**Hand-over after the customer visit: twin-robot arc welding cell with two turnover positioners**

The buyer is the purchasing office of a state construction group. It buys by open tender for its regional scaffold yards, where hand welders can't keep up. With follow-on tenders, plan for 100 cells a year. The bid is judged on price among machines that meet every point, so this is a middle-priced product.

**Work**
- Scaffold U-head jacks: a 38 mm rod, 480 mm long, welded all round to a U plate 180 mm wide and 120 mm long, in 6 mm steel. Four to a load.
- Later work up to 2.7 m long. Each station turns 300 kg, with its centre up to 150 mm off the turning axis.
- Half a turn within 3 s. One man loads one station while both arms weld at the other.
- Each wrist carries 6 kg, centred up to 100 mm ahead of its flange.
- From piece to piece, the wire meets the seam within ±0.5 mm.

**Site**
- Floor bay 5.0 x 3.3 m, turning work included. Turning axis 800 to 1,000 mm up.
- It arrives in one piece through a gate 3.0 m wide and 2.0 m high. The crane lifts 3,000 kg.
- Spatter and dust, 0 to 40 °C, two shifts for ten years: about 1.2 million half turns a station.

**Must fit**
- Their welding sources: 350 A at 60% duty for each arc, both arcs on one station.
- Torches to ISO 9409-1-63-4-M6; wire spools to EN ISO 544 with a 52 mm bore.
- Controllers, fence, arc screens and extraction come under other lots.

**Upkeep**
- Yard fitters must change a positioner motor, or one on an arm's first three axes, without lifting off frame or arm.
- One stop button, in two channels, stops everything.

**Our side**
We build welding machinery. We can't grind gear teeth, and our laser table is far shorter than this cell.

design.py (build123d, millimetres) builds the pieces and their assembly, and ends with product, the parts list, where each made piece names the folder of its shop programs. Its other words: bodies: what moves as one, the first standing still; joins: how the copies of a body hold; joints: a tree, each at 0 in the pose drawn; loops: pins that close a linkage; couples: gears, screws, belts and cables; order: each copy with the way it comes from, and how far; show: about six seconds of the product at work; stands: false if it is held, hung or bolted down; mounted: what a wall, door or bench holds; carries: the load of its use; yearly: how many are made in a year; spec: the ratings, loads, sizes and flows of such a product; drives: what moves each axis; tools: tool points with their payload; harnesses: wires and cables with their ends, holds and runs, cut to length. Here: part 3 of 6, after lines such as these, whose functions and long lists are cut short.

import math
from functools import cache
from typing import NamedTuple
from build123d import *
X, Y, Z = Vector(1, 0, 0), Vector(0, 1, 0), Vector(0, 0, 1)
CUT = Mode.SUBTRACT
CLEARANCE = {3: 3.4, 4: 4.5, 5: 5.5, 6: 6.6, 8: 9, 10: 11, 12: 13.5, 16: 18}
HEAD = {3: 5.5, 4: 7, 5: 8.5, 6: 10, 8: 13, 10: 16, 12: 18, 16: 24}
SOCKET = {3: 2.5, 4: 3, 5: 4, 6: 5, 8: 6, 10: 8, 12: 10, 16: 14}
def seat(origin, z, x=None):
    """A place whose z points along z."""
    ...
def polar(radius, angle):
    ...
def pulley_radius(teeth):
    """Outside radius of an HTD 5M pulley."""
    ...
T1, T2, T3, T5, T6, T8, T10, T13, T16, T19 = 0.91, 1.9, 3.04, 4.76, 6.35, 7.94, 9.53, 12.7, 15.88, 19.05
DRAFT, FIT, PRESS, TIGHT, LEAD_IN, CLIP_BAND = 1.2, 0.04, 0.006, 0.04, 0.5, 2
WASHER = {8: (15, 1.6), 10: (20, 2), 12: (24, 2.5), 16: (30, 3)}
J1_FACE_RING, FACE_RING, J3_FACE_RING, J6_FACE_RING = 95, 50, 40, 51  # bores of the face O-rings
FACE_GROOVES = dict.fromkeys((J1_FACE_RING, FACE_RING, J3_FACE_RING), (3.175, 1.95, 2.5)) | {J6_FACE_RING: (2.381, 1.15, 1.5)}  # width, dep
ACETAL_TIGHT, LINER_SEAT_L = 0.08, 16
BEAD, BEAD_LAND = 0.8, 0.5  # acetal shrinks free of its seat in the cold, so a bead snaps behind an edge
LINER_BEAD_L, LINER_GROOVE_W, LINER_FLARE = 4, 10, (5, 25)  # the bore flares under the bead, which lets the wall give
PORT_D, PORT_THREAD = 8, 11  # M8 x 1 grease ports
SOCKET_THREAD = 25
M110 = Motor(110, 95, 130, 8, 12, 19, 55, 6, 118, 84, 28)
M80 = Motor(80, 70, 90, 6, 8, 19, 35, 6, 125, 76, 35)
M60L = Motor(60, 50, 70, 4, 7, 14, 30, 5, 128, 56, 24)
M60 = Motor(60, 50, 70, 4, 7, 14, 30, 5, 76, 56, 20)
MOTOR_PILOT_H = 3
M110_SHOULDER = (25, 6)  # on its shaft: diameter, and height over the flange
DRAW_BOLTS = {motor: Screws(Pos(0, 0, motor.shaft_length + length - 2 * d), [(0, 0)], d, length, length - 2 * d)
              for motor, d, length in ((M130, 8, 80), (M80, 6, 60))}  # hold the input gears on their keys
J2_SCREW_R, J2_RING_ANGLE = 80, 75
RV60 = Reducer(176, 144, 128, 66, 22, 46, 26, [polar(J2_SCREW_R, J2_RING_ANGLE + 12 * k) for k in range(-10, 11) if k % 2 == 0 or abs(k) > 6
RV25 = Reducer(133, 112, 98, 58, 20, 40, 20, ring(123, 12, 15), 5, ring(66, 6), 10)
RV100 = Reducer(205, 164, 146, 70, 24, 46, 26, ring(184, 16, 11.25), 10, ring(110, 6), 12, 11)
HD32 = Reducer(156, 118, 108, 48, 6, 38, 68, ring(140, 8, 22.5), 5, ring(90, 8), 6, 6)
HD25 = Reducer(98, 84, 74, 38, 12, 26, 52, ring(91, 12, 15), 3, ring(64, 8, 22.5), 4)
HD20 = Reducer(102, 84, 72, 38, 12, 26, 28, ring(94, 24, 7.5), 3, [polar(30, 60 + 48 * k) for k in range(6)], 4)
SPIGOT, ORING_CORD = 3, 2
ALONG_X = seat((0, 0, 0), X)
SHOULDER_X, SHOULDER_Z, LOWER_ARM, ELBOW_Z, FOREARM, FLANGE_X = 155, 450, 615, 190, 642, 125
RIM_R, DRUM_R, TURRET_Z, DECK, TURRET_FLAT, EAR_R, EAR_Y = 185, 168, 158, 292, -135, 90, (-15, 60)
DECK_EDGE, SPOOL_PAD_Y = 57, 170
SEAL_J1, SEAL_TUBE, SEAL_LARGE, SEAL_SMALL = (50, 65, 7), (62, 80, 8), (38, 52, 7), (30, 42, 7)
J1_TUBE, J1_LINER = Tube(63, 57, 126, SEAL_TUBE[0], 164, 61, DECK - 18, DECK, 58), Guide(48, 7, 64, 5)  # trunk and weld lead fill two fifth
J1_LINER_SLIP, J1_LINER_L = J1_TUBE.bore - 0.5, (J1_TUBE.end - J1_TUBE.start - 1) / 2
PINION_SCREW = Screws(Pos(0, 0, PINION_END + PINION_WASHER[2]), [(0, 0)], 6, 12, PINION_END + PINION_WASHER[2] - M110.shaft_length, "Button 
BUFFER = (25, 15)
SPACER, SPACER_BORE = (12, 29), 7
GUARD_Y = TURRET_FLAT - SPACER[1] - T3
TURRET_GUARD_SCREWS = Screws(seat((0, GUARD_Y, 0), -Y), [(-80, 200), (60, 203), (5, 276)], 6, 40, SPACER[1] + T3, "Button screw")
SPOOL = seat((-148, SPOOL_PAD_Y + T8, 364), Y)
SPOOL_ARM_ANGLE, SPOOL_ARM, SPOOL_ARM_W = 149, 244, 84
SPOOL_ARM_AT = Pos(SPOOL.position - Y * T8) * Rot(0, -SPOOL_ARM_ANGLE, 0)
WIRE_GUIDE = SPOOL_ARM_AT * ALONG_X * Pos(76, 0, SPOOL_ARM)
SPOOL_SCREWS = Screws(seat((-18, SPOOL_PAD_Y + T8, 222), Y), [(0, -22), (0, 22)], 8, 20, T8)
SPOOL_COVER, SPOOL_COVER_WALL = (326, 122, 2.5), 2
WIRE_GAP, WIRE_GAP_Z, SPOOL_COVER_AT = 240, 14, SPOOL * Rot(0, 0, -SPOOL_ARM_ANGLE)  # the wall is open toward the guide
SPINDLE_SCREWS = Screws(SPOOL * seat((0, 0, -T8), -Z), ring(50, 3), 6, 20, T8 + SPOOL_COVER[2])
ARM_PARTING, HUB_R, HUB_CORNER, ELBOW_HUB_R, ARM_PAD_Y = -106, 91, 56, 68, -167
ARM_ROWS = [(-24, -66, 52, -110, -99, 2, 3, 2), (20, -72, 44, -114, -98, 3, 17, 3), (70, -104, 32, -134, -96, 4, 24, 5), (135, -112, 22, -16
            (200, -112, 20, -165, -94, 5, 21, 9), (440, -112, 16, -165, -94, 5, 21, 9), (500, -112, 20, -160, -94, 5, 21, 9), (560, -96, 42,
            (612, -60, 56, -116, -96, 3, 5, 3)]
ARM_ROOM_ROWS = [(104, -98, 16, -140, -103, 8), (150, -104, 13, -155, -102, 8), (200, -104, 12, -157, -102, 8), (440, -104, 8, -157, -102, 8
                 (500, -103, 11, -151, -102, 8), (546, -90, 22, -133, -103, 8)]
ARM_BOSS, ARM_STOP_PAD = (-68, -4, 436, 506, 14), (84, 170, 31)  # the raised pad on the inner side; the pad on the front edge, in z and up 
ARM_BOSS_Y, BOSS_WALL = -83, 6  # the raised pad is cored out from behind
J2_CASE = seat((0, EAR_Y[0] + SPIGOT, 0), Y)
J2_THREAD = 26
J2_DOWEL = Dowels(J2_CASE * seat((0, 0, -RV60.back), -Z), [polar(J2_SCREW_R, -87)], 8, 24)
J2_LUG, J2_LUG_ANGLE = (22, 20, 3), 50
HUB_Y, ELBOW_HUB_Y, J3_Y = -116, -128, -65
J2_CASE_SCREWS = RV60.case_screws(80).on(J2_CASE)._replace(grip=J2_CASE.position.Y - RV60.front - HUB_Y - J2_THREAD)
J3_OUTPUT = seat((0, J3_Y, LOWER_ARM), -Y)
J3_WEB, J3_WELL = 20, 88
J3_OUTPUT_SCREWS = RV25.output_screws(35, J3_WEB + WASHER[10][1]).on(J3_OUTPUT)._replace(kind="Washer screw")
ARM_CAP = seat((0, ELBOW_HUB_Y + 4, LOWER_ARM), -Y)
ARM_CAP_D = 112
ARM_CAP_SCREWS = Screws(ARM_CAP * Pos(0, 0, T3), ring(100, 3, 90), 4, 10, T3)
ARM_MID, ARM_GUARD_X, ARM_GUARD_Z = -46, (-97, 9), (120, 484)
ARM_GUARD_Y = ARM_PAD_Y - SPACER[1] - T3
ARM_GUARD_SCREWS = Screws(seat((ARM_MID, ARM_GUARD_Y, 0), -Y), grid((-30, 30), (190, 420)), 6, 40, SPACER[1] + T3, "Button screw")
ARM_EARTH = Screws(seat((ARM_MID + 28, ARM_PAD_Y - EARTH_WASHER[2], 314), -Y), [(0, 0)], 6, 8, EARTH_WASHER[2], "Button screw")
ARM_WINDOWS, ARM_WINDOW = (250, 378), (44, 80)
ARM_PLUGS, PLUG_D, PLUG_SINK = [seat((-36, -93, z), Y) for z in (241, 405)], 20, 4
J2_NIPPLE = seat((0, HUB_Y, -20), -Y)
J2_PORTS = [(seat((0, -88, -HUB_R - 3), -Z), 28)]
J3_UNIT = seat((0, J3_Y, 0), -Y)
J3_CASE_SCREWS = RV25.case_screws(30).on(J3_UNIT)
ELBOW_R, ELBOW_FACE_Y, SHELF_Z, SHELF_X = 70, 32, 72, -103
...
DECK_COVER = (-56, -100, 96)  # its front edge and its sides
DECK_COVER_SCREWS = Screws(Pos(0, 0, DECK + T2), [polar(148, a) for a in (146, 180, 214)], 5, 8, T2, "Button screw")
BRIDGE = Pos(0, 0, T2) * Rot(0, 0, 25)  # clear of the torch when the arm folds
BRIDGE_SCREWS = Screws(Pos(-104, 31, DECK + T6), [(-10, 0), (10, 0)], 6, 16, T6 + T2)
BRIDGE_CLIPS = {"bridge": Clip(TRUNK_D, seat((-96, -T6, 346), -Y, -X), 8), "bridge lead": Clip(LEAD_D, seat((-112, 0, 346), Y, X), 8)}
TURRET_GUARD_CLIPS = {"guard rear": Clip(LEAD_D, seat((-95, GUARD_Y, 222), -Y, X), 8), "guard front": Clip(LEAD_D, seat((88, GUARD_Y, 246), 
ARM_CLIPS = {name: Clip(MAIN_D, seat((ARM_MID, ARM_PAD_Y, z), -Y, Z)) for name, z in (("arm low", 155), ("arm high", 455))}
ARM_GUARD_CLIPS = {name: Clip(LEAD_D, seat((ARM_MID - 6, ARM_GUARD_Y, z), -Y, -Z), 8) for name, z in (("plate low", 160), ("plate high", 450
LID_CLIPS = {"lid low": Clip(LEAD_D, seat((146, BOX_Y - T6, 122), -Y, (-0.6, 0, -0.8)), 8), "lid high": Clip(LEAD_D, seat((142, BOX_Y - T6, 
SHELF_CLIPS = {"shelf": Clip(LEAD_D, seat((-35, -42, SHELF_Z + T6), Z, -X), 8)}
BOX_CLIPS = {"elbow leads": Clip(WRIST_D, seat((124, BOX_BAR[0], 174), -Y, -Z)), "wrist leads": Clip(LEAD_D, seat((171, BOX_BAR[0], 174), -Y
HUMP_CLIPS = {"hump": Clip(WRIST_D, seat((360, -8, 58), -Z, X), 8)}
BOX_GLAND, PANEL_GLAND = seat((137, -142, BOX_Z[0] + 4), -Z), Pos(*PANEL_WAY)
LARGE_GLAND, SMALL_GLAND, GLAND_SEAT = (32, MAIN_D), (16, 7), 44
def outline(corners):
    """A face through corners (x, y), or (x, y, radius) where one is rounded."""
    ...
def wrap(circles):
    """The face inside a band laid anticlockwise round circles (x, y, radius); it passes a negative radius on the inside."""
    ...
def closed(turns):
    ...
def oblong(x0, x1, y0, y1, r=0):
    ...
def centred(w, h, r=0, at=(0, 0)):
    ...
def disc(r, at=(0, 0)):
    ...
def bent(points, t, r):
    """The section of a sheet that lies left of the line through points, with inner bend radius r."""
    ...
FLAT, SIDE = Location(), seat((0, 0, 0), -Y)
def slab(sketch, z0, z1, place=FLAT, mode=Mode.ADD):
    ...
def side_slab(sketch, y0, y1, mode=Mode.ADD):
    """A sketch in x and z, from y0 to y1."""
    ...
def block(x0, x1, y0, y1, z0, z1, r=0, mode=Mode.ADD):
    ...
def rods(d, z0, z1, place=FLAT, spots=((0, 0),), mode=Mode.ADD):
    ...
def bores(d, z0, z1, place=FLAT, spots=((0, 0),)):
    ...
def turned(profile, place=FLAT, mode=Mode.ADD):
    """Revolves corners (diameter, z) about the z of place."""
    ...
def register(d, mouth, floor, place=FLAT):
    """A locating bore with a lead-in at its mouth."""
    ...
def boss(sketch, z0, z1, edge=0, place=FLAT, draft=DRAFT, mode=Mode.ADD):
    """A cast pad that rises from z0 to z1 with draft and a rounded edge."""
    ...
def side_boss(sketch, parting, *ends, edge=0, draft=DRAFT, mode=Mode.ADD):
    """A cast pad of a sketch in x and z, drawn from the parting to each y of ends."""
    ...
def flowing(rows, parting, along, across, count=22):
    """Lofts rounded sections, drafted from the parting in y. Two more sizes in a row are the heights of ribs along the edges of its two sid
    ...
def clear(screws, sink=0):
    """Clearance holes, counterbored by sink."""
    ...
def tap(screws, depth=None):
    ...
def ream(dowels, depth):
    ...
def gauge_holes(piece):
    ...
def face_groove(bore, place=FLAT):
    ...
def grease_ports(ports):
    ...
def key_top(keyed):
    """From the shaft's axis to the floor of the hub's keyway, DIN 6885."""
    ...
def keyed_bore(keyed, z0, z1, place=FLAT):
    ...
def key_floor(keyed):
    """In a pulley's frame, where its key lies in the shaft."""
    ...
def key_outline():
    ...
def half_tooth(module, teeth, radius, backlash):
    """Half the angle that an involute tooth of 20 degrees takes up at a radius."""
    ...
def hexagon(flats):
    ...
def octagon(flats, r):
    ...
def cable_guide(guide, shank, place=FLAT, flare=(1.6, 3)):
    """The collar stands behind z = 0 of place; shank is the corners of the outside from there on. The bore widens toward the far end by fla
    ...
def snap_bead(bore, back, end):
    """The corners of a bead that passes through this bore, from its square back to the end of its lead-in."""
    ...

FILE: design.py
def make_j1_liner():
    fit, back = J1_TUBE.liner_seat + ACETAL_TIGHT, J1_LINER_L - LINER_BEAD_L
    with BuildPart() as p:  # one goes in from each end of the tube
        cable_guide(J1_LINER, [(fit, 0), (fit, LINER_SEAT_L - 2), (J1_TUBE.bore + BEAD, LINER_SEAT_L), (J1_LINER_SLIP, LINER_SEAT_L), (J1_LINER_SLIP, back),
                               *snap_bead(J1_TUBE.bore, back, J1_LINER_L)], flare=LINER_FLARE)
    return p.part


def make_j4_tube_bush():
    (bore, d, length), guide = J4_BUSH, J4_REAR_GUIDE
    fit = d + ACETAL_TIGHT
    with BuildPart() as p:  # its bell mouth covers the end of the turning tube
        turned([(guide.bore, -guide.collar, guide.mouth), (guide.d - 1, -guide.collar), (guide.d, 0.5 - guide.collar), (guide.d, 0), (fit, 0), (fit, J4_BUSH_NECK),
                *snap_bead(d, J4_BUSH_NECK, length), (bore + 1, length), (bore, length - 1), (bore, -1), (guide.bore, -1)])
    return p.part


def make_j4_cable_guide():
    fit, end = ROOT_PILOT + ACETAL_TIGHT, ROOT_LIP_X - ROOT_X - SPIGOT - 0.5
    with BuildPart() as p:  # goes into the forearm's root from behind
        cable_guide(J4_FRONT_GUIDE, [(fit - 0.6, 0), (fit, 0.6), (fit, end - 0.5), (fit - 1, end)])
    return p.part


def j6_guide_blank():
    pilot, sleeve = J6_TUBE_WAY - 0.1, J6_TUBE.bore - 1.4
    with BuildPart() as p:
        cable_guide(J6_GUIDE, [(pilot, 0), (pilot, SPIGOT), (sleeve, SPIGOT), (sleeve, J6_GUIDE_L)])
    return p.part


def j6_guide_flat():
    return oblong(-J6_GUIDE.d / 2 - 8, GEAR_COVER_Y + 0.5, -J6_GUIDE.d / 2 - 8, J6_GUIDE.d / 2 + 8)


def make_j6_cable_guide():
    with BuildPart() as p:  # stands still with the torch cable, and reaches into the turning tube without touching it
        add(j6_guide_blank())
        slab(j6_guide_flat(), -J6_GUIDE.collar, SPIGOT, mode=CUT)
        clear(J6_GUIDE_SCREWS, J6_GUIDE.collar - J6_GUIDE_SCREWS.grip)
    return p.part


def make_deck_cover():
    with BuildPart() as p:  # the harness lies on it
        slab((disc(DRUM_R - 8) & oblong(-DRUM_R - 20, *DECK_COVER, 10)).face(), DECK, DECK + T2)
        clear(DECK_COVER_SCREWS)
        clear(BRIDGE_SCREWS.on(BRIDGE))
    return p.part


def make_harness_bridge():
    with BuildPart() as p:
        slab(bent([(-T6, 354), (-T6, DECK), (41, DECK)], T6, 7), -126, -82, ALONG_X)
        clear(BRIDGE_SCREWS)
        for clip in BRIDGE_CLIPS.values():
            tap(clip.screw, T6)
    return p.part


def make_guard_spacer():
    with BuildPart() as p:
        rods(SPACER[0], 0, SPACER[1])
        bores(SPACER_BORE, 0, SPACER[1])
    return p.part


def make_turret_guard():
    with BuildPart() as p:
        slab(bent([(-190, -88), (-132, GUARD_Y), (128, GUARD_Y)], T3, 4), 188, 304)
        side_slab(outline([(-220, 188), (80, 188, 20), (128, 236, 20), (122, 296, 20), (-42, 304), (-80, 282), (-80, 256, 5), (-116, 256, 5), (-116, 282), (-220, 282)]),
                  -200, 0, Mode.INTERSECT)
        clear(TURRET_GUARD_SCREWS)
        for clip in TURRET_GUARD_CLIPS.values():
            tap(clip.screw, T3)
    return p.part


def make_spool_bracket():
    x, _, z = SPOOL.position
    with BuildPart() as p:
        slab(bent([(0, 0), (SPOOL_ARM, 0), (SPOOL_ARM, 110)], T8, 15), -SPOOL_ARM_W / 2, SPOOL_ARM_W / 2, SPOOL_ARM_AT)
        side_slab(outline([(-43, 186, 4), (7, 186, 4), (7, 335, 40), (-85, 450, 40), (x - 30, z + 50), (x - 55, z - 35, 30), (-95, 305, 30), (-43, 262, 20)]),
                  SPOOL_PAD_Y, SPOOL_PAD_Y + T8)
        bores(12, -T8, 0, WIRE_GUIDE)
        clear(SPOOL_SCREWS)
        clear(SPINDLE_SCREWS)
    return p.part


def spool_cover_profile(floor=0, inset=0):
    d, h, _ = SPOOL_COVER
    return [(0, floor), (d - 13 - 2 * inset, floor, 12 - inset), (d - 2 * inset, h), (0, h)]


def wire_gap():
    return oblong(-WIRE_GAP / 2, WIRE_GAP / 2, WIRE_GAP_Z, SPOOL_COVER[1] + 24, 12)


def make_spool_cover():
    with BuildPart() as p:
        turned(spool_cover_profile())
        turned(spool_cover_profile(SPOOL_COVER[2], SPOOL_COVER_WALL), mode=CUT)
        slab(wire_gap(), 0, SPOOL_COVER[0], ALONG_X, CUT)
        clear(SPINDLE_SCREWS.on(SPOOL_COVER_AT.inverse()))
    return p.part


# ---------------------------------------------------------------- Lower arm


@cache
def lower_arm_skin():
    hub, (z0, z1, top) = Rot(0, 0, -J2_RING_ANGLE) * octagon(2 * HUB_R, HUB_CORNER), ARM_STOP_PAD
    with BuildPart() as p:
        flowing(ARM_ROWS, ARM_PARTING, Z, X, 26)
        side_boss(hub, ARM_PARTING, HUB_Y, edge=4)
        side_boss(hub, ARM_PARTING, J2_CASE.position.Y - RV60.back + 3)
        inner, d = J3_Y + SPIGOT + 3, 2 * ELBOW_HUB_R
        turned([(0, -inner), (d - 2.4, -inner), (d, -ARM_PARTING), (d - 1, -ELBOW_HUB_Y, 6), (0, -ELBOW_HUB_Y)], SIDE * Pos(0, LOWER_ARM) * Rot(0, 0, 90))
        side_boss(oblong(ARM_MID - 40, ARM_MID + 40, 138, 474, 10), -158, ARM_PAD_Y - 3, draft=3)
        side_boss(oblong(*ARM_BOSS), -98, ARM_BOSS_Y, edge=3, draft=6)
        side_boss(oblong(14, top, z0, z1, 3), ARM_PARTING, -88, -140)
        side_boss(Rot(0, 0, J2_LUG_ANGLE) * centred(*J2_LUG, (HUB_R, 0)), ARM_PARTING, ARM_PARTING - 4, -62)
        for place in ARM_PLUGS:
            boss(disc(15), -6, 0, place=place, draft=3)
        boss(disc(RV60.pilot / 2 - 3), 3 - RV60.back, -RV60.length - 13, 4, J2_CASE, 3, CUT)
    return p.part


@cache
def lower_arm_room():
    x0, x1, z0, z1, r = ARM_BOSS
    with BuildPart() as p:
        flowing(ARM_ROOM_ROWS, ARM_PARTING - 10, Z, X, 16)
        side_boss(oblong(x0 + BOSS_WALL, x1 - BOSS_WALL, z0 + BOSS_WALL, z1 - BOSS_WALL, r - BOSS_WALL), ARM_PARTING, ARM_BOSS_Y - BOSS_WALL, edge=3, draft=6)
        for z in ARM_WINDOWS:
            side_slab(centred(*ARM_WINDOW, 14, (ARM_MID, z)), ARM_PAD_Y - 3, -140)
        rods(J3_WELL - 6, J3_WEB + 3, 80, J3_OUTPUT)
    return p.part


def make_lower_arm():
    with BuildPart() as p:
        add(lower_arm_skin())
        add(lower_arm_room(), mode=CUT)
        block(ARM_MID - 41, ARM_MID + 41, ARM_PAD_Y - 10, ARM_PAD_Y, 100, 500, mode=CUT)
        bores(200, -RV60.back, -RV60.back + 5, J2_CASE)
        register(RV60.pilot, -RV60.back, -RV60.length - 16, J2_CASE)
        clear(J2_CASE_SCREWS)
        tap(J2_CASE_SCREWS, J2_THREAD + 2)
        ream(J2_DOWEL, J2_DOWEL.depth)
        bores(150, -SPIGOT - 5, -SPIGOT, J3_OUTPUT)
        register(RV25.output, -SPIGOT, 0, J3_OUTPUT)
        bores(J3_WELL, J3_WEB, 90, J3_OUTPUT)
        bores(ARM_CAP_D + 2, 0, 36, ARM_CAP)
        clear(J3_OUTPUT_SCREWS)
        tap(ARM_CAP_SCREWS)
        for screws in (ARM_GUARD_SCREWS, ARM_EARTH, *[clip.screw for clip in ARM_CLIPS.values()]):
            tap(screws, 16)
        for place in ARM_PLUGS:
            bores(PLUG_D, -14, 0, place)
        bores(6, -30, 0, J2_NIPPLE)
        grease_ports(J2_PORTS)
        face_groove(J3_FACE_RING, J3_OUTPUT)
        gauge_holes("Lower arm")
    return p.part


def make_arm_cap():
    with BuildPart() as p:
        rods(ARM_CAP_D, 0, T3)
        clear(ARM_CAP_SCREWS.on(ARM_CAP.inverse()))
    return p.part


def make_arm_guard():
    with BuildPart() as p:  # roofs the channel between the arm's ribs
        side_slab(oblong(*ARM_GUARD_X, *ARM_GUARD_Z, 10), ARM_GUARD_Y, ARM_GUARD_Y + T3)
        clear(ARM_GUARD_SCREWS)
        for clip in ARM_GUARD_CLIPS.values():
            tap(clip.screw, T3)
    return p.part


# ---------------------------------------------------------------- Elbow and J4


def belt_case(inset=0):
    """Seen along J4."""
    return wrap([(0, 0, CASE_R - inset), (*LOBE, LOBE_R - inset)])


@cache
def elbow_skin():
    front = J4_X - HD32.back
    with BuildPart() as web:
        slab(belt_case(), CASE_X - 3, CASE_X + 15, BARREL)
        slab(outline([(CASE_X - 3, -140), (CASE_X + 11, -140), (CASE_X + 14, 0), (CASE_X + 11, 140), (CASE_X - 3, 140)]), 0, 300, mode=Mode.INTERSECT)
    with BuildPart() as p:
        turned([(0, -ELBOW_FACE_Y - 3), (2 * ELBOW_R - 1.6, -ELBOW_FACE_Y - 3), (2 * ELBOW_R, 0), (2 * ELBOW_R - 1.2, 3 - J3_Y - RV25.back), (0, 3 - J3_Y - RV25.back)], SIDE)
        side_boss(outline([(-55, 20), (42, -48), (186, 66, 25), (186, 130), (CASE_X + 4, 130), (CASE_X + 4, SHELF_Z - 4), (10, SHELF_Z - 4), (4, SHELF_Z + 3),
                           (SHELF_X, SHELF_Z + 3), (SHELF_X, 50, 8)]), 0, -20, 26)
        rods(2 * BARREL_R, CASE_X + 5, front + 3, BARREL)
        add(web.part)
        side_boss(oblong(*BOX_X, *BOX_Z, 12), 0, BOX_Y - 3, 18)
        side_boss(outline([(148, 13, 3), (186, 13, 3), (186, BOX_Z[0] + 8), (170, BOX_Z[0] + 8), (170, 34, 6), (148, 34, 3)]), 0, -122, 10)  # J3 stop
        for x in (BOX_X[0] + 18, BOX_X[1] - 14):  # pads for the user's gear
            side_boss(centred(22, 20, 3, (x, BOX_Z[1] - 1)), 0, -50, 24)
    return p.part


@cache
def elbow_room():
    front = J4_X - HD32.back
    with BuildPart() as p:
        side_slab(oblong(BOX_X[0] + 12, BOX_X[1] - 12, BOX_Z[0] + 12, BOX_Z[1] - 12, 20), BOX_Y - 3, -28)
        bores(2 * BARREL_R, CASE_X, front, BARREL)
        block(*BOX_X, BOX_BAR[0], 0, *BOX_BAR[1:], mode=CUT)
        turned([(0, CASE_X - 3), (J4_SHAFT_CORE, CASE_X - 3), (J4_SHAFT_CORE, CASE_X + 20), (144, CASE_X + 20, 6), (144, front - 26), (112, front - 18),
                (112, front + 3), (0, front + 3)], BARREL)
        slab(centred(68, 64, 10), -20, 3, J4_MOTOR)
    return p.part


def make_elbow():
    with BuildPart() as p:
        add(elbow_skin())
        add(elbow_room(), mode=CUT)
        # J3
        bores(150, -RV25.back, -RV25.back + 5, J3_UNIT)
        register(RV25.pilot, -RV25.back, -RV25.length - 2, J3_UNIT)
        tap(J3_CASE_SCREWS)
        bores(142, -5, 0, J3_MOTOR)
        register(M80.pilot, 0, 12, J3_MOTOR)
        register(SEAL_SMALL[1], 12, 12 + SEAL_SMALL[2], J3_MOTOR)
        bores(36, 12, 40, J3_MOTOR)
        tap(M80.screws(20).on(J3_MOTOR))
        grease_ports(J3_PORTS)
        # J4
        bores(2 * BARREL_R + 4, -HD32.back, -HD32.back + 5, J4_UNIT)
        register(HD32.pilot, -HD32.back, -HD32.length - 2, J4_UNIT)
        tap(J4_CASE_SCREWS)
        slab(belt_case(-0.5), CASE_X - 4, CASE_X, BARREL, CUT)
        register(J4_BEARING[1] - PRESS, CASE_X, CASE_X + J4_BEARING[2], BARREL)
        bores(J4_SHAFT_WAY, CASE_X, CASE_X + 22, BARREL)
        tap(BELT_COVER_SCREWS)
        ream(BELT_COVER_DOWELS, -BELT_COVER_DOWELS.depth)
        tap(J4_PLATE_SCREWS.on(J4_MOTOR))
        # Junction box and feeder shelf
        block(90, 210, BOX_Y - 5, BOX_Y, 80, 290, mode=CUT)
        block(SHELF_X - 5, 12, -30, 30, SHELF_Z, SHELF_Z + 5, mode=CUT)
        for screws in (LID_SCREWS, FEEDER_BRACKET_SCREWS, *[clip.screw for clip in BOX_CLIPS.values()]):
            tap(screws)
        for place in BOX_WAYS + NECK_WAY:
            bores(BUSH_SEAT, 0, 5, place)
            bores(SOCKET_THREAD, -25, 0, place)
        bores(GLAND_SEAT, 0, 10, BOX_GLAND)
        bores(LARGE_GLAND[0], -16, 0, BOX_GLAND)
        bores(BUFFER[0] + 3, 0, 10, J3_BUFFER)
        bores(6, -13, 0, J3_BUFFER)
        gauge_holes("Elbow")
    return p.part


def make_junction_lid():
    with BuildPart() as p:
        slab(centred(88, 174, 8), -T6, 0, LID)
        clear(LID_SCREWS)
        for clip in LID_CLIPS.values():
            tap(clip.screw, T6)
    return p.part


@cache
def belt_cover_skin():
    d = J4_BUSH[1]
    with BuildPart() as p:
        boss(belt_case(), CASE_X + 2, COVER_X, 9, BARREL)
        turned([(d - 5, COVER_X + 1), (d + 11, COVER_X + 1), (d + 9, J4_BUSH_X - 2), (d - 3, J4_BUSH_X - 2)], BARREL)
    return p.part


@cache
def belt_cover_room():
    with BuildPart() as p:
        boss(belt_case(5), CASE_X + 2, COVER_X + 5, 4, BARREL)
        bores(18, -35, 5, BELT_COVER_SCREWS.place, BELT_COVER_SCREWS.spots)
        bores(14, -35, 5, BELT_COVER_SCREWS.place, BELT_COVER_DOWELS.spots)
    return p.part


def dowel_slot(stock=0):
    width = BELT_COVER_DOWELS.d + FIT - 2 * stock
    return centred(DOWEL_SLOT_L - 2 * stock, width, width / 2)


def make_belt_cover():
    with BuildPart() as p:
        add(belt_cover_skin())
        add(belt_cover_room(), mode=CUT)
        bores(400, CASE_X, CASE_X + 5, BARREL)
        bores(J4_BUSH[1] + 18, J4_BUSH_X - 3, J4_BUSH_X, BARREL)
        register(J4_BUSH[1], J4_BUSH_X, COVER_X + 6, BARREL)
        bores(J4_BUSH_RECESS, J4_BUSH_RECESS_X, COVER_X + 6, BARREL)
        clear(BELT_COVER_SCREWS, 10)
        ream(BELT_COVER_HOLE, BELT_COVER_HOLE.depth)
        slab(dowel_slot(), 0, BELT_COVER_HOLE.depth, BELT_COVER_SLOT, CUT)
    return p.part


def make_j4_shaft():
    d, end, shoulder = J4_BEARING[0], CASE_X - PULLEY_Z - PULLEY_W, CASE_X + J4_BEARING[2]
    with BuildPart() as p:
        turned([(J4_SHAFT_BORE, end), (d - 1, end), (d - FIT, end + 0.5), (d - FIT, CASE_X - 1), (d + PRESS, CASE_X), (d + PRESS, shoulder),
                (J4_SHAFT_D, shoulder), (J4_SHAFT_D, J4_SHAFT_X - 5), (J4_SHAFT_FLANGE, J4_SHAFT_X - 5), (J4_SHAFT_FLANGE, J4_SHAFT_X),
                (J4_PILOT + 1, J4_SHAFT_X), (J4_PILOT, J4_SHAFT_X - 0.5), (J4_PILOT, J4_SHAFT_X - 4), (J4_SHAFT_BORE, J4_SHAFT_X - 4)])
        clear(J4_SHAFT_SCREWS)
        slab(key_outline(), 0, KEY, J4_PULLEY * key_floor(J4_SEAT), CUT)
    return p.part


def make_j4_spacer():
    with BuildPart() as p:  # keeps the bearing's inner ring against its shoulder
        rods(J4_SHAFT_D, 0, PULLEY_Z)
        bores(J4_BEARING[0] + 0.1, 0, PULLEY_Z)
    return p.part


def make_j4_flange():
    with BuildPart() as p:
        slab(centred(J4_FLANGE_W, J4_FLANGE_W, 14), -SPIGOT, J4_FLANGE_T)
        rods(ROOT_PILOT - FIT, J4_FLANGE_T, J4_FLANGE_T + SPIGOT)
        register(HD32.output, -SPIGOT, 0)
        register(J4_TUBE.seat, 0, J4_FLANGE_T + SPIGOT)
        clear(J4_OUTPUT_SCREWS.on(J4_OUTPUT.inverse()), 7)
        tap(ROOT_SCREWS.on(J4_OUTPUT.inverse()), J4_FLANGE_T + SPIGOT)
        ream(ROOT_DOWEL.on(J4_OUTPUT.inverse()), -ROOT_DOWEL.depth)
        gauge_holes("J4 flange")
    return p.part


def motor_plate(screws, slot):
    with BuildPart() as p:  # the slots tension the belt
        slab(oblong(-31, screws.spots[0][0] + 11, -31, 31, 8), 0, T5)
        bores(M60.pilot, 0, T5)
        tap(M60.screws(12), T5)
        for spot in screws.spots:
            slab(centred(*slot, CLEARANCE[5] / 2, spot), 0, T5, mode=CUT)
    return p.part


def make_j4_motor_plate():
    return motor_plate(J4_PLATE_SCREWS, (10, CLEARANCE[5]))


def make_wrist_motor_plate():
    return motor_plate(WRIST_PLATE_SCREWS, (CLEARANCE[5], 10))

def set_screw_seat(bore):
    """In a pulley, where the tip of its set screw meets the shaft."""
    return seat((0, bore / 2, (PULLEY_W + PULLEY_FLANGE) / 2), Y)


def groove_centres(teeth):
    """For the groove on the x axis: the middle of its root arc, and of the tip arc that runs into it from +y."""
    root, tip = pulley_radius(teeth) - GROOVE_H + GROOVE_R, pulley_radius(teeth) - TOOTH_TIP_R
    return Vector(root, 0), Vector(polar(tip, math.degrees(math.acos((root**2 + tip**2 - (GROOVE_R + TOOTH_TIP_R) ** 2) / (2 * root * tip)))))


def pulley_teeth(teeth):
    root, tip = groove_centres(teeth)
    inward, outward = (root - tip).normalized(), tip.normalized()
    crest = [tip + way.normalized() * TOOTH_TIP_R for way in (inward, inward + outward, outward)]
    other = [Vector(p.X, -p.Y) for p in crest[::-1]]
    groove = (other, (other[-1], root - X * GROOVE_R, crest[0]), crest)
    return closed([tuple(p.rotate(Axis.Z, 360 * k / teeth) for p in arc) for k in range(teeth) for arc in groove])


def pulley(teeth, keyed, hub=None):
    r = pulley_radius(teeth)
    with BuildPart() as p:  # HTD 5M
        rods(2 * r + 5, 0, PULLEY_FLANGE)
        slab(pulley_teeth(teeth), PULLEY_FLANGE, PULLEY_W)
        if hub:
            rods(hub[0], PULLEY_W, PULLEY_W + hub[1])
        keyed_bore(keyed, 0, 2 * PULLEY_W)
        bores(4, -2, r, set_screw_seat(keyed.shaft))
    return p.part


def make_motor_pulley():
    return pulley(MOTOR_TEETH, M60)


def make_j4_pulley():
    return pulley(J4_TEETH, J4_SEAT)


def make_j5_pulley():
    return pulley(MOTOR_TEETH, J5_SEAT)


def make_j6_pulley():
    return pulley(J6_TEETH, J6_SEAT, J6_HUB)


def make_feeder_insulator():
    with BuildPart() as p:
        block(*FEEDER_SOLE, SHELF_Z + T6, SHELF_Z + T6 + INSULATOR_T)
        bores(BUSH_HOLE, -FEEDER_SCREWS.grip, 0, FEEDER_SCREWS.place, FEEDER_SCREWS.spots)
    return p.part


def make_feeder_bracket():
    back, right, left = FEEDER_SOLE[0] - 4, FEEDER_SOLE[2] - 3, FEEDER_SOLE[3] + 3
    with BuildPart() as p:
        slab(outline([(back, right, 6), (-135, right), (-80, -68, 6), (-10, -68, 6), (-10, 30, 6), (-70, 30), (-125, left, 6), (back, left, 6)]), SHELF_Z, SHELF_Z + T6)
        clear(FEEDER_BRACKET_SCREWS)
        bores(BUSH_HOLE, -FEEDER_SCREWS.grip, 0, FEEDER_SCREWS.place, FEEDER_SCREWS.spots)
        tap(SHELF_CLIPS["shelf"].screw, T6)
        tap(VALVE_SCREWS.on(VALVE), T6)
    return p.part


# ---------------------------------------------------------------- Forearm and wrist


def forearm_side(inset=0):
    circles = [(FOREARM, 0, TIP_R), (442, 113, 30), (302, 123, 20), (278, 102, 16), (274, 34, 12), (370, -200, -216)]
    return wrap([(x, z, r - inset) for x, z, r in circles])


@cache
def forearm_skin():
    with BuildPart() as bowl:
        turned([(0, ROOT_X), (2 * BOWL_R, ROOT_X), (2 * BOWL_R, 400), (0, 400)], ALONG_X)
        slab(outline([(262, 100), (300, 0, 150), (410, -80), (410, 100)]), -100, 100, mode=CUT)
        side_slab(outline([(300, -80), (410, -80), (410, 30), (352, -45, 60)]), -100, 100, CUT)
    with BuildPart() as p:
        side_boss(forearm_side(), FOREARM_PARTING, FOREARM_IN, edge=5)
        side_boss(forearm_side(), FOREARM_PARTING, FOREARM_OUT - 3)
        flowing([(x, -top, -bottom, *rest) for x, bottom, top, *rest in HUMP_ROWS], FOREARM_PARTING, X, -Z)
        slab(centred(J4_FLANGE_W, J4_FLANGE_W, 14), ROOT_X - 3, ROOT_X + ROOT_T, ALONG_X)
        add(bowl.part)
        block(*HUMP_COVER, HUMP_COVER_Z, HUMP_COVER_Z + 10, 5)
    return p.part


@cache
def forearm_room():
    x0, x1, z0, z1, y1 = MOTOR_ROOM
    with BuildPart() as p:
        side_slab(oblong(x0, x1, z0, z1, 8), FOREARM_OUT - 3, y1)
        side_slab(wrap([(FOREARM, 0, 44), (460, 100, 14), (456, 42, 12)]), FOREARM_OUT - 3, -67)
        side_slab(oblong(x1 - 20, 452, *NOSE_ROOM_Z, 8), FOREARM_OUT - 3, -10)
        slab(outline(NOSE_ROOM), *NOSE_ROOM_Z)
        side_slab(oblong(x1, 480, 72, 112, 8), FOREARM_OUT - 3, -57)
        block(334, 412, 9.5, 34, 45, z0 + 5, 8)
        turned([(0, ROOT_X - 3), (ROOT_PILOT - 6, ROOT_X - 3), (ROOT_PILOT - 6, ROOT_X + ROOT_T), (104, ROOT_X + ROOT_T, 4), (104, 405), (0, 405)], ALONG_X)
    return p.part


def make_hump_cover():
    x, y, _ = GROMMET_AT.position
    with BuildPart() as p:  # shuts the way to the wrist motors' plugs; the leads slip in through the notch
        block(*HUMP_COVER, HUMP_COVER_Z - T2, HUMP_COVER_Z, 5)
        bores(GROMMET[1], 0, T2, GROMMET_AT)
        block(x - 4, x + 4, y, HUMP_COVER[3], 0, HUMP_COVER_Z, mode=CUT)
        clear(HUMP_COVER_SCREWS)
    return p.part


def make_forearm():
    with BuildPart() as p:
        add(forearm_skin())
        add(forearm_room(), mode=CUT)
        block(240, 720, FOREARM_OUT - 5, FOREARM_OUT, -80, 160, mode=CUT)
        block(240, ROOT_X, -90, 90, -90, 90, mode=CUT)
        register(ROOT_PILOT, ROOT_X, ROOT_LIP_X, ALONG_X)
        bores(ROOT_LIP, ROOT_LIP_X, ROOT_X + ROOT_T + 3, ALONG_X)
        clear(ROOT_SCREWS)
        ream(ROOT_DOWEL, ROOT_DOWEL.depth)
        slab(oblong(-33, 67, -35, 35, 8), 0, 20, J5_MOTOR, CUT)
        bores(HD20.d + 4, -60, -HD20.front, J5_UNIT)
        register(HD20.pilot, -HD20.front, 0, J5_UNIT)
        clear(J5_CASE_SCREWS, J5_RING_SINK)
        for screws in (WRIST_PLATE_SCREWS.on(J5_MOTOR), WRIST_PLATE_SCREWS.on(J6_MOTOR), FOREARM_COVER_SCREWS):
            tap(screws)
        bores(40, 0, 8, HUMP_CLIPS["hump"].place, [(0, 7)])
        tap(HUMP_CLIPS["hump"].screw, 8)
        tap(HUMP_COVER_SCREWS, 10)
        gauge_holes("Forearm")
        for place in FOREARM_PLUGS:
            bores(26, 0, PLUG_SINK, place)
            bores(PLUG_D, -14, 0, place)
    return p.part


@cache
def forearm_cover_skin():
    with BuildPart() as p:
        side_boss(forearm_side(0.6), FOREARM_OUT + 2, COVER_Y, edge=10)
    return p.part


@cache
def forearm_cover_room():
    with BuildPart() as p:
        side_boss(forearm_side(5.6), FOREARM_OUT + 2, COVER_Y + 5, edge=5)
        bores(18, -30, 15, FOREARM_COVER_SCREWS.place, FOREARM_COVER_SCREWS.spots)
    return p.part


def make_forearm_cover():
    with BuildPart() as p:
        add(forearm_cover_skin())
        add(forearm_cover_room(), mode=CUT)
        block(240, 720, FOREARM_OUT, FOREARM_OUT + 5, -80, 160, mode=CUT)
        clear(FOREARM_COVER_SCREWS, 20)
    return p.part


def yoke(r, end):
    return outline([(end, -r), (end, r), (-r, r, r), (-r, -r, r)])


@cache
def wrist_skin():
    root = YOKE_ROOT
    with BuildPart() as p:
        for z in (-YOKE_R, YOKE_R):
            boss(outline([(-YOKE_R - 2, J5_Y - 6), (root, J5_Y - 6), (root, -25), (WRIST_BACK - 2, -25), (WRIST_BACK - 2, YOKE_Y + 3), (-YOKE_R - 2, YOKE_Y + 3)]), 0, z)
        side_slab(yoke(YOKE_R, root + 2), J5_Y - 7, 0, Mode.INTERSECT)
        turned([(0, WRIST_BACK - 2), (2 * WRIST_R, WRIST_BACK - 2, 6), (2 * WRIST_R, WRIST_FRONT - 8, 20), (2 * WRIST_R - 8, WRIST_FRONT + 2), (0, WRIST_FRONT + 2)], ALONG_X)
    return p.part


@cache
def wrist_room():
    floor = J6_X - HD25.back + 2
    with BuildPart() as p:
        turned([(0, WRIST_BACK - 2), (WRIST_BORE, WRIST_BACK - 2), (WRIST_BORE, 36), (86, 40, 3), (86, 65, 3), (WRIST_BORE, 69), (WRIST_BORE, floor), (J6_WELL - 5, floor),
                (J6_WELL - 5, WRIST_FRONT + 2), (0, WRIST_FRONT + 2)], ALONG_X)
        slab(oblong(*PINION_BAY), WRIST_BACK - 2, PINION_BAY_X, ALONG_X)
    return p.part


def make_wrist():
    with BuildPart() as p:
        add(wrist_skin())
        block(-60, WRIST_BACK, YOKE_Y, 60, -60, 60, mode=CUT)
        add(wrist_room(), mode=CUT)
        block(-60, J6_X, J5_Y - 8, J5_Y, -60, 60, mode=CUT)
        rods(YOKE_LIP, -SPIGOT, 0, J5_OUTPUT)
        register(HD20.output, -SPIGOT, 0, J5_OUTPUT)
        bores(2 * WRIST_R, WRIST_FRONT, J6_X, ALONG_X)
        register(J6_WELL, WRIST_FRONT - J6_X, -HD25.back, J6_UNIT)
        register(HD25.pilot, -HD25.back, -HD25.length - 1, J6_UNIT)
        register(J6_BEARING[1] - PRESS, YOKE_Y - J5_Y, YOKE_Y - J5_Y - J6_BEARING[2], J5_OUTPUT)
        register(SEAL_J6_SHAFT[1], 0, SEAL_J6_SHAFT[2], J5_OUTPUT)
        bores(18, 0, YOKE_Y - J5_Y, J5_OUTPUT)
        clear(J5_OUTPUT_SCREWS, J5_SINK)
        for screws in (J6_CASE_SCREWS, GEAR_COVER_SCREWS, GEAR_SIDE_SCREWS):
            tap(screws)
        grease_ports(WRIST_PORTS)
        gauge_holes("Wrist")
    return p.part


@cache
def gear_cover_skin():
    face, sole = WRIST_BACK + 2, YOKE_Y - 4
    with BuildPart() as cap:
        boss((disc(WRIST_R) & oblong(sole + 1, 60, -60, 60)).face(), face, 0, place=ALONG_X)
        turned([(0, face), (2 * GEAR_COVER_R, face), (2 * GEAR_COVER_R - 4, GEAR_COVER_X - 2, 14), (0, GEAR_COVER_X - 2)], ALONG_X, Mode.INTERSECT)
    with BuildPart() as p:
        boss(outline([(sole, -YOKE_R), (GEAR_COVER_Y, -YOKE_R, 3), (GEAR_COVER_Y, YOKE_R, 3), (sole, YOKE_R)]), face, -YOKE_R - 1, place=ALONG_X)
        side_slab(yoke(YOKE_R + 0.5, face), sole, 0, Mode.INTERSECT)
        add(cap.part)
    return p.part


def pinion_room():
    return yoke(PINION_ROOM_R, WRIST_BACK + 12)


def make_gear_cover():
    with BuildPart() as p:
        add(gear_cover_skin())
        block(-60, WRIST_BACK, YOKE_Y, 60, -60, 60, mode=Mode.INTERSECT)
        block(0, GEAR_COVER_X, GEAR_COVER_Y, 60, -60, 60, mode=CUT)
        side_slab(pinion_room(), YOKE_Y, PINION_ROOM_Y, CUT)
        bores(WRIST_BORE, WHEEL_ROOM_X, WRIST_BACK, ALONG_X)
        register(SEAL_J6[1], WHEEL_ROOM_X, WHEEL_ROOM_X - SEAL_J6[2], ALONG_X)
        bores(J6_TUBE_WAY, GEAR_COVER_X, WHEEL_ROOM_X, ALONG_X)
        tap(J6_GUIDE_SCREWS.on(J6_GUIDE_AT))
        clear(GEAR_COVER_SCREWS, 8)
        clear(GEAR_SIDE_SCREWS, 6)
    return p.part


def make_j6_shaft():
    d, slip, land, end = J6_SHAFT_D, J6_SHAFT_D - FIT / 2, SEAL_J6_SHAFT[0], PULLEY_Z + PULLEY_W - FOREARM_OUT
    near, far = J6_SHOULDERS
    with BuildPart() as p:
        turned([(0, J6_SHAFT_END), (d - 1, J6_SHAFT_END), (slip, J6_SHAFT_END + 0.5), (slip, -YOKE_Y - 0.5), (d + PRESS, -YOKE_Y), (d + PRESS, near), (land - 1, near),
                (land, near + 1.5), (land, near + J6_LAND_L), (J6_SHAFT_BODY, near + J6_LAND_L + 1), (J6_SHAFT_BODY, far - 1), (land - 1, far),
                (d + PRESS, far), (d + PRESS, far + J6_BEARING[2]), (slip, far + J6_BEARING[2] + 0.5), (slip, end - 0.5), (d - 1, end), (0, end)])
        tap(BEVEL_SCREW)
        block(J6_FLAT, d, -d, d, 0, -YOKE_Y - 1, mode=CUT)
        slab(key_outline(), 0, KEY, J6_PULLEY * key_floor(J6_SEAT), CUT)
    return p.part


def tool_flange_profile():
    top, floor = FLANGE_X - J6_X, J6_TUBE.end - J6_X
    return [(J6_TUBE.seat + 1, 0), (HD25.output, 0), (HD25.output, 0.5 - SPIGOT), (HD25.output + 1, -SPIGOT), (TOOL_D, -SPIGOT), (TOOL_D, top - 1), (TOOL_D - 2, top),
            (TOOL_BORE + 1, top), (TOOL_BORE, top - 0.5), (TOOL_BORE, floor), (J6_TUBE.seat, floor), (J6_TUBE.seat, 0.5)]


def make_tool_flange():
    with BuildPart() as p:
        turned(tool_flange_profile())
        face_groove(J6_FACE_RING)
        clear(J6_OUTPUT_SCREWS.on(J6_UNIT.inverse()), 6)
        tap(TORCH_SCREWS.on(J6_UNIT.inverse()), FLANGE_X - J6_X)
        ream(J6_DOWEL.on(J6_UNIT.inverse()), FLANGE_X - J6_X)
        ream(TORCH_DOWEL.on(J6_UNIT.inverse()), -TORCH_DOWEL.depth)
        gauge_holes("Tool flange")
    return p.part


# ---------------------------------------------------------------- Bought parts


def make_screw(d, length):
    with BuildPart() as p:
        rods(d, -length, 0)
        rods(HEAD[d], 0, d)
        slab(hexagon(SOCKET[d]), 0.45 * d, d, mode=CUT)
    return p.part


def make_button_screw(d, length):
    head, socket = {5: (9.5, 3), 6: (10.5, 4)}[d]
    with BuildPart() as p:
        turned([(0, -length), (d, -length), (d, 0), (head, 0), (head, 0.15 * d), (0.9 * d, 0.55 * d), (0, 0.55 * d)])
        slab(hexagon(socket), 0.15 * d, d, mode=CUT)
    return p.part


def with_washer(screw, d):
    with BuildPart() as p:
        add(screw)
        rods(WASHER[d][0], -WASHER[d][1], 0)
    return p.part


def make_bolt(d, length):
    with BuildPart() as p:
        rods(d, -length, 0)
        slab(hexagon(1.5 * d), 0, 0.625 * d)
    return p.part


def make_washer(bore, d, t):
    with BuildPart() as p:
        rods(d, 0, t)
        bores(bore, 0, t)
    return p.part


def make_nut():
    with BuildPart() as p:
        slab(hexagon(24), 0, 14.8)
        turned([(0, 14.8), (22.6, 14.8), (19.2, 19.6), (0, 19.6)])
        bores(16, 0, 19.6)
    return p.part


def make_set_screw():
    with BuildPart() as p:
        rods(4, -4, 0)
        slab(hexagon(2), -1.5, 0, mode=CUT)
    return p.part


def make_dowel(d, length):
    with BuildPart() as p:
        turned([(0, 0), (0.8 * d, 0), (d, 0.1 * d), (d, length - 0.1 * d), (0.8 * d, length), (0, length)])
    return p.part


def make_key():
    with BuildPart() as p:
        slab(key_outline(), 0, KEY)
    return p.part


def make_flanged_bush(bore, d, length):
    with BuildPart() as p:
        turned([(bore, 0), (d + 5, 0), (d + 5, BUSH_FLANGE), (d, BUSH_FLANGE), (d, BUSH_FLANGE + length - 0.5), (d - 0.6, BUSH_FLANGE + length), (bore, BUSH_FLANGE + length)])
    return p.part


def race(size):
    bore, d, width = size
    mid = bore + 0.36 * (d - bore)
    return [(mid, 0), (mid, 0.3 * width), (mid + 0.25 * (d - bore), width / 2), (mid, 0.7 * width), (mid, width)]


def make_inner_ring(size):
    with BuildPart() as p:
        turned([(size[0], size[2]), (size[0], 0), *race(size)])
    return p.part


def make_outer_ring(size):
    with BuildPart() as p:
        turned([(size[1], size[2]), (size[1], 0), *[(d + 0.1, z) for d, z in race(size)]])
    return p.part


def make_seal(size):
    bore, d, width = size
    with BuildPart() as p:  # its rubber case is 0.2 over the bore
        turned([(bore + 2, 0), (d - 0.6, 0), (d + 0.2, 1), (d + 0.2, width - 1), (d - 0.6, width), (d - 3, width), (d - 3, 2), (bore + 4, 2), (bore + 3, width - 1), (bore, width - 1), (bore, width - 3)])
    return p.part


def make_o_ring(unit):
    with BuildPart() as p:
        Torus(unit.pilot / 2 - 0.8 * ORING_CORD + ORING_CORD / 2, ORING_CORD / 2)
    return p.part


def make_face_ring(bore):
    _, depth, cord = FACE_GROOVES[bore]
    with BuildPart() as p:
        with Locations((0, 0, depth - cord / 2)):
            Torus((bore + cord) / 2, cord / 2)
    return p.part


def make_grease_plug():
    with BuildPart() as p:
        rods(PORT_D, -8, 0)
        slab(hexagon(4), -4, 0, mode=CUT)
    return p.part


def motor_sockets(motor):
    """The mouths of the power and the encoder socket: on the side of an open motor, on the end of a built-in one."""
    end = -motor.body - motor.cap_length
    if motor == M60L:
        return [seat((-41, y, -motor.body - 2), Z) for y in (-11, 11)]
    if motor == M60:
        return [seat((-12, y, end - 8), X) for y in (-9, 9)]
    return [seat((motor.flange / 2 + 14, 0, 26 - motor.body), X), seat((motor.cap / 2 + 14, 0, end + motor.cap_length / 2), X)]


def shaft_shoulder(motor):
    return M110_SHOULDER if motor == M110 else (motor.shaft + 1, MOTOR_PILOT_H)


def make_motor(motor):
    half, inner, way = motor.flange / 2, motor.circle / math.sqrt(8) - HEAD[motor.screw] / 2 - 1.5, shaft_shoulder(motor)[0] + 0.1
    with BuildPart() as p:
        slab(centred(motor.flange, motor.flange, motor.flange / 9), -motor.body, 0)
        for turn in (0, 90, 180, 270):
            slab(outline([(inner, inner, motor.screw), (half + 1, inner - 4), (half + 1, half + 1), (inner - 4, half + 1)]), -motor.body, -motor.lug, Rot(0, 0, turn), CUT)
        for z in (0.2 * motor.body, 0.7 * motor.body):  # seams of the end shields
            slab(centred(motor.flange + 2, motor.flange + 2) - centred(motor.flange - 2, motor.flange - 2), -z - 1.5, -z, mode=CUT)
        turned([(0, -motor.body), (motor.cap, -motor.body), (motor.cap, -motor.body - motor.cap_length, 5), (0, -motor.body - motor.cap_length)])
        rods(motor.pilot - FIT, 0, MOTOR_PILOT_H)
        slab(centred(0.36 * motor.flange, 0.44 * motor.body, 2, (0, -0.45 * motor.body)), half, half + 0.6, Rot(0, 0, -90 if motor == M60L else 180) * ALONG_X)  # rating plate
        if motor == M60L:
            block(-51, -16, -21, 21, -motor.body - 18, -motor.body - 2, 4)
        if motor == M60:
            block(-21, -12, -17, 17, -motor.body - motor.cap_length - 14, -motor.body, 2)
        if motor.flange >= 80:
            for place in motor_sockets(motor):
                rods(20, -18, 0, place)
        turned([(0, MOTOR_PILOT_H), (way, MOTOR_PILOT_H), (way, -14.9), (half + 1, -14.9), (half + 1, 19.9 - motor.body),
                (motor.shaft + 0.1, 19.9 - motor.body), (motor.shaft + 0.1, -motor.body - 1), (0, -motor.body - 1)], mode=CUT)
        clear(motor.screws(0))
    return p.part


def make_rotor(motor):
    d, end, (collar, shoulder) = motor.shaft, motor.shaft_length, shaft_shoulder(motor)
    with BuildPart() as p:
        turned([(0, end), (d - 1, end), (d, end - 0.5), (d, shoulder), (collar, shoulder), (collar, -15), (motor.flange / 2, -15), (motor.flange / 2, 20 - motor.body),
                (d, 20 - motor.body), (d, -motor.body), (0, -motor.body)])
        slab(centred(0.7 * end - 2, motor.key - FIT, 0.45 * motor.key, (0.65 * end - 1, 0)), 0, key_top(motor) - 0.3, seat((0, 0, 0), X, Z))
        if motor == M110:
            tap(PINION_SCREW)
        elif motor in DRAW_BOLTS:
            tap(DRAW_BOLTS[motor])
    return p.part


def output_bearing(unit, play):
    """The face between output and case, with the rib on which the built-in bearing runs."""
    d, mid = unit.output - FIT + 2 * play, -unit.length / 2
    return [(d, mid + 5 + play), (d + 5, mid + 5 + play), (d + 5, mid - 5 - play), (d, mid - 5 - play), (d, -unit.length)]


def o_ring_z(unit):
    return -unit.back - (20 if unit == RV100 else 6)


def make_reducer_case(unit, sealed=False, tapped_for=None, dowel=None):
    pilot = unit.pilot - FIT
    with BuildPart() as p:
        turned([(unit.output - FIT + 0.1, -SPIGOT - 1), *output_bearing(unit, 0.05), (pilot - 1, -unit.length), (pilot, 0.5 - unit.length), (pilot, -unit.back),
                (unit.d, -unit.back), (unit.d, -unit.front), (pilot, -unit.front), (pilot, -SPIGOT - 1)])
        if sealed:
            floor, z = unit.pilot - 1.6 * ORING_CORD, o_ring_z(unit)
            turned([(floor, z - 1.4), (unit.d, z - 1.4), (unit.d, z + 1.4), (floor, z + 1.4)], mode=CUT)
        if tapped_for:
            tap(tapped_for)
        else:
            clear(unit.case_screws(0), unit.sink)
        if dowel:
            ream(dowel, -dowel.depth)
    return p.part


def make_reducer_output(unit, screws, dowel=None, lip=None):
    with BuildPart() as p:
        turned([(unit.bore + 0.1, 0), (unit.output - 1, 0), (unit.output - FIT, -0.5), *output_bearing(unit, 0), (unit.bore + 0.1, -unit.length)])
        bores(unit.bore + 8.1, -unit.length + 5.9, -unit.length + 18.1)
        if lip:
            slab(disc(unit.bore / 2 + 1) - disc(lip / 2), -SPIGOT, 0)
        tap(unit.output_screws(screws.length, screws.grip))
        if dowel:
            ream(dowel, -dowel.depth)
    return p.part


def input_core(unit, z0, z1):
    rods(unit.bore, z0, z1)
    rods(unit.bore + 8, 6 - unit.length, 18 - unit.length)


def make_input_gear(unit, motor, hub, at):
    """For the motor that stands at this place in the reducer's frame. The draw bolt pulls the floor of its bore onto the shaft's end.
    Its teeth are cut into the shaft, so it goes into the carrier and comes out again with the motor."""
    bolt, end = DRAW_BOLTS[motor].on(at), motor.shaft_length
    ends = ((at * Pos(0, 0, end)).position.Z, bolt.place.position.Z, 4 - unit.length)
    with BuildPart() as p:
        rods(unit.bore, min(ends), max(ends))
        rods(hub, 6, end + 2, at)
        keyed_bore(motor, 6, end, at)
        clear(bolt, 20)
    return p.part


def make_hollow_input(unit, bore, flange, pilot, screws):
    face = -unit.length - 10
    with BuildPart() as p:
        input_core(unit, face, -4)
        rods(flange, face, -unit.length - 1)
        rods(pilot - FIT, face - SPIGOT, face)
        bores(bore, face - SPIGOT, 0)
        tap(screws)
    return p.part


def make_wave_generator():
    shoulder = PULLEY_W - WAVE_L
    with BuildPart() as p:
        input_core(HD20, shoulder, -4)
        rods(J5_SEAT.shaft + 4, shoulder, -HD20.length - 1)
        rods(J5_SEAT.shaft - FIT / 2, -WAVE_L, shoulder)
        bores(J5_WAVE_BORE, -WAVE_L, 0)
        bores(J6_BEARING[1] - PRESS, -WAVE_L, J6_BEARING[2] - WAVE_L)
        slab(key_outline(), 0, KEY, J5_PULLEY * key_floor(J5_SEAT), CUT)
    return p.part


def make_j6_wave_generator():
    with BuildPart() as p:
        input_core(HD25, -WAVE_L, -4)
        bores(J6_WAVE_BORE, -WAVE_L, 0)
        block(WHEEL_FLAT, 30, -10, 10, -WAVE_L, WHEEL_SEAT + 1 - WAVE_L, mode=CUT)
    return p.part


def make_belt(centres, teeth):
    with BuildPart() as p:
        for extra, mode in ((BELT_T, Mode.ADD), (0.02, CUT)):
            slab(wrap([(0, 0, pulley_radius(MOTOR_TEETH) + extra), (centres, 0, pulley_radius(teeth) + extra)]), 0, BELT_W, mode=mode)
    return p.part

def bevel_teeth(teeth, mate, hub, back, start=0):
    cone, distance = math.atan2(teeth, mate), BEVEL_MODULE * math.hypot(teeth, mate) / 2
    virtual, toe = teeth / math.cos(cone), 1 - BEVEL_FACE / distance

    def heel(height):
        return distance * math.sin(cone) + height * math.cos(cone), distance * math.cos(cone) - height * math.sin(cone)

    flank = [(*heel(h * BEVEL_MODULE), half_tooth(BEVEL_MODULE, virtual, BEVEL_MODULE * (virtual / 2 + h), 0.08) / math.cos(cone)) for h in (-1.4, -0.5, 0.2, 1)]
    corners = [Vector(*polar(r, -a), z) for r, z, a in flank] + [Vector(*polar(r, a), z) for r, z, a in flank[::-1]]
    axis = Vector(math.sin(cone), 0, math.cos(cone))
    tooth = Solid.make_loft([Wire.make_polygon([c * (f * distance / c.dot(axis)) for c in corners]) for f in (toe + 0.005, 0.995)], ruled=True)
    (r, z), (rim, rim_z) = heel(-1.25 * BEVEL_MODULE), heel(-3 * BEVEL_MODULE)
    turned([(0, z * toe), (2 * r * toe, z * toe), (2 * r, z), (2 * rim, rim_z), (hub, rim_z), (hub, back), (0, back)])
    with PolarLocations(0, teeth, start):
        add(tooth)


def make_bevel_pinion():
    with BuildPart() as p:
        bevel_teeth(BEVEL_PINION, BEVEL_WHEEL, 36, -YOKE_Y - 1)
        rods(14.5, -YOKE_Y - 1, -YOKE_Y)
        bores(18, 0, BEVEL_NOSE)
        bores(J6_SHAFT_D, 0, -YOKE_Y)
        block(J6_FLAT + FIT, 7, -4, 4, BEVEL_NOSE, -YOKE_Y - 2)
    return p.part


def make_bevel_wheel():
    end = J6_X - WAVE_L
    with BuildPart() as p:
        bevel_teeth(BEVEL_WHEEL, BEVEL_PINION, 62, end + WHEEL_SEAT, 180 / BEVEL_WHEEL)
        bores(HD25.bore - 2, 0, end)
        bores(HD25.bore - FIT / 2, end, end + WHEEL_SEAT)
        block(WHEEL_FLAT + FIT, 28, -8, 8, end, end + WHEEL_SEAT)
    return p.part


def make_torch_insulator():
    face, spigot = FLANGE_X + TORCH_DISC, TOOL_BORE - FIT
    with BuildPart() as p:
        turned([(35, FLANGE_X - 4), (spigot - 1, FLANGE_X - 4), (spigot, FLANGE_X - 3.5), (spigot, FLANGE_X), (76, FLANGE_X), (76, face - 1), (74, face), (35, face)], ALONG_X)
        clear(TORCH_SCREWS)
        ream(TORCH_DOWEL, TORCH_DISC)
    return p.part


def make_torch_mount():
    face = FLANGE_X + TORCH_DISC
    with BuildPart() as p:  # its strap passes the cable's connector and carries the fixed side of the sensor
        rods(48, face, CONNECTOR_X, ALONG_X)
        side_slab(bent([(face, -20), (face, -42), (208, -42), (232, -18)], 7, 2), -9, 9)
        rods(44, HOLDER_X, SENSOR_X, ALONG_X)
        bores(35, face, CONNECTOR_X, ALONG_X)
    return p.part


def make_torch_plug():
    with BuildPart() as p:  # the cable's end, which stands still in the swivel while J6 turns
        turned([(0, CONNECTOR_X), (28, CONNECTOR_X), (28, 150), (32, 150), (32, 160), (0, 160)], ALONG_X)
    return p.part


def make_torch_swivel():
    with BuildPart() as p:
        turned([(0, 160.05), (32.1, 160.05), (32.1, 149.95), (28.1, 149.95), (28.1, CONNECTOR_X), (42, CONNECTOR_X), (42, 165), (36, 168), (36, 174), (42, 177), (42, 190),
                (36, 193), (36, 199), (42, 202), (42, HOLDER_X), (0, HOLDER_X)], ALONG_X)
    return p.part


def make_collision_sensor():
    with BuildPart() as p:  # the only link between mount and torch
        turned([(0, SENSOR_X), (40, SENSOR_X), (42, SENSOR_X + 1), (42, TORCH_BODY_X - 4), (36, TORCH_BODY_X), (0, TORCH_BODY_X)], ALONG_X)
    return p.part


def make_torch_body():
    with BuildPart() as p:
        turned([(0, TORCH_BODY_X), (36, TORCH_BODY_X), (36, 292), (40, 292), (40, 306), (30, 310), (30, 322), (34, 322), (34, 336), (22, NECK_X), (0, NECK_X)], ALONG_X)
        side_slab(bent([(330, 12), (330, 30), (276, 30), (262, 14)], 5, 2), -8, 8)
    return p.part
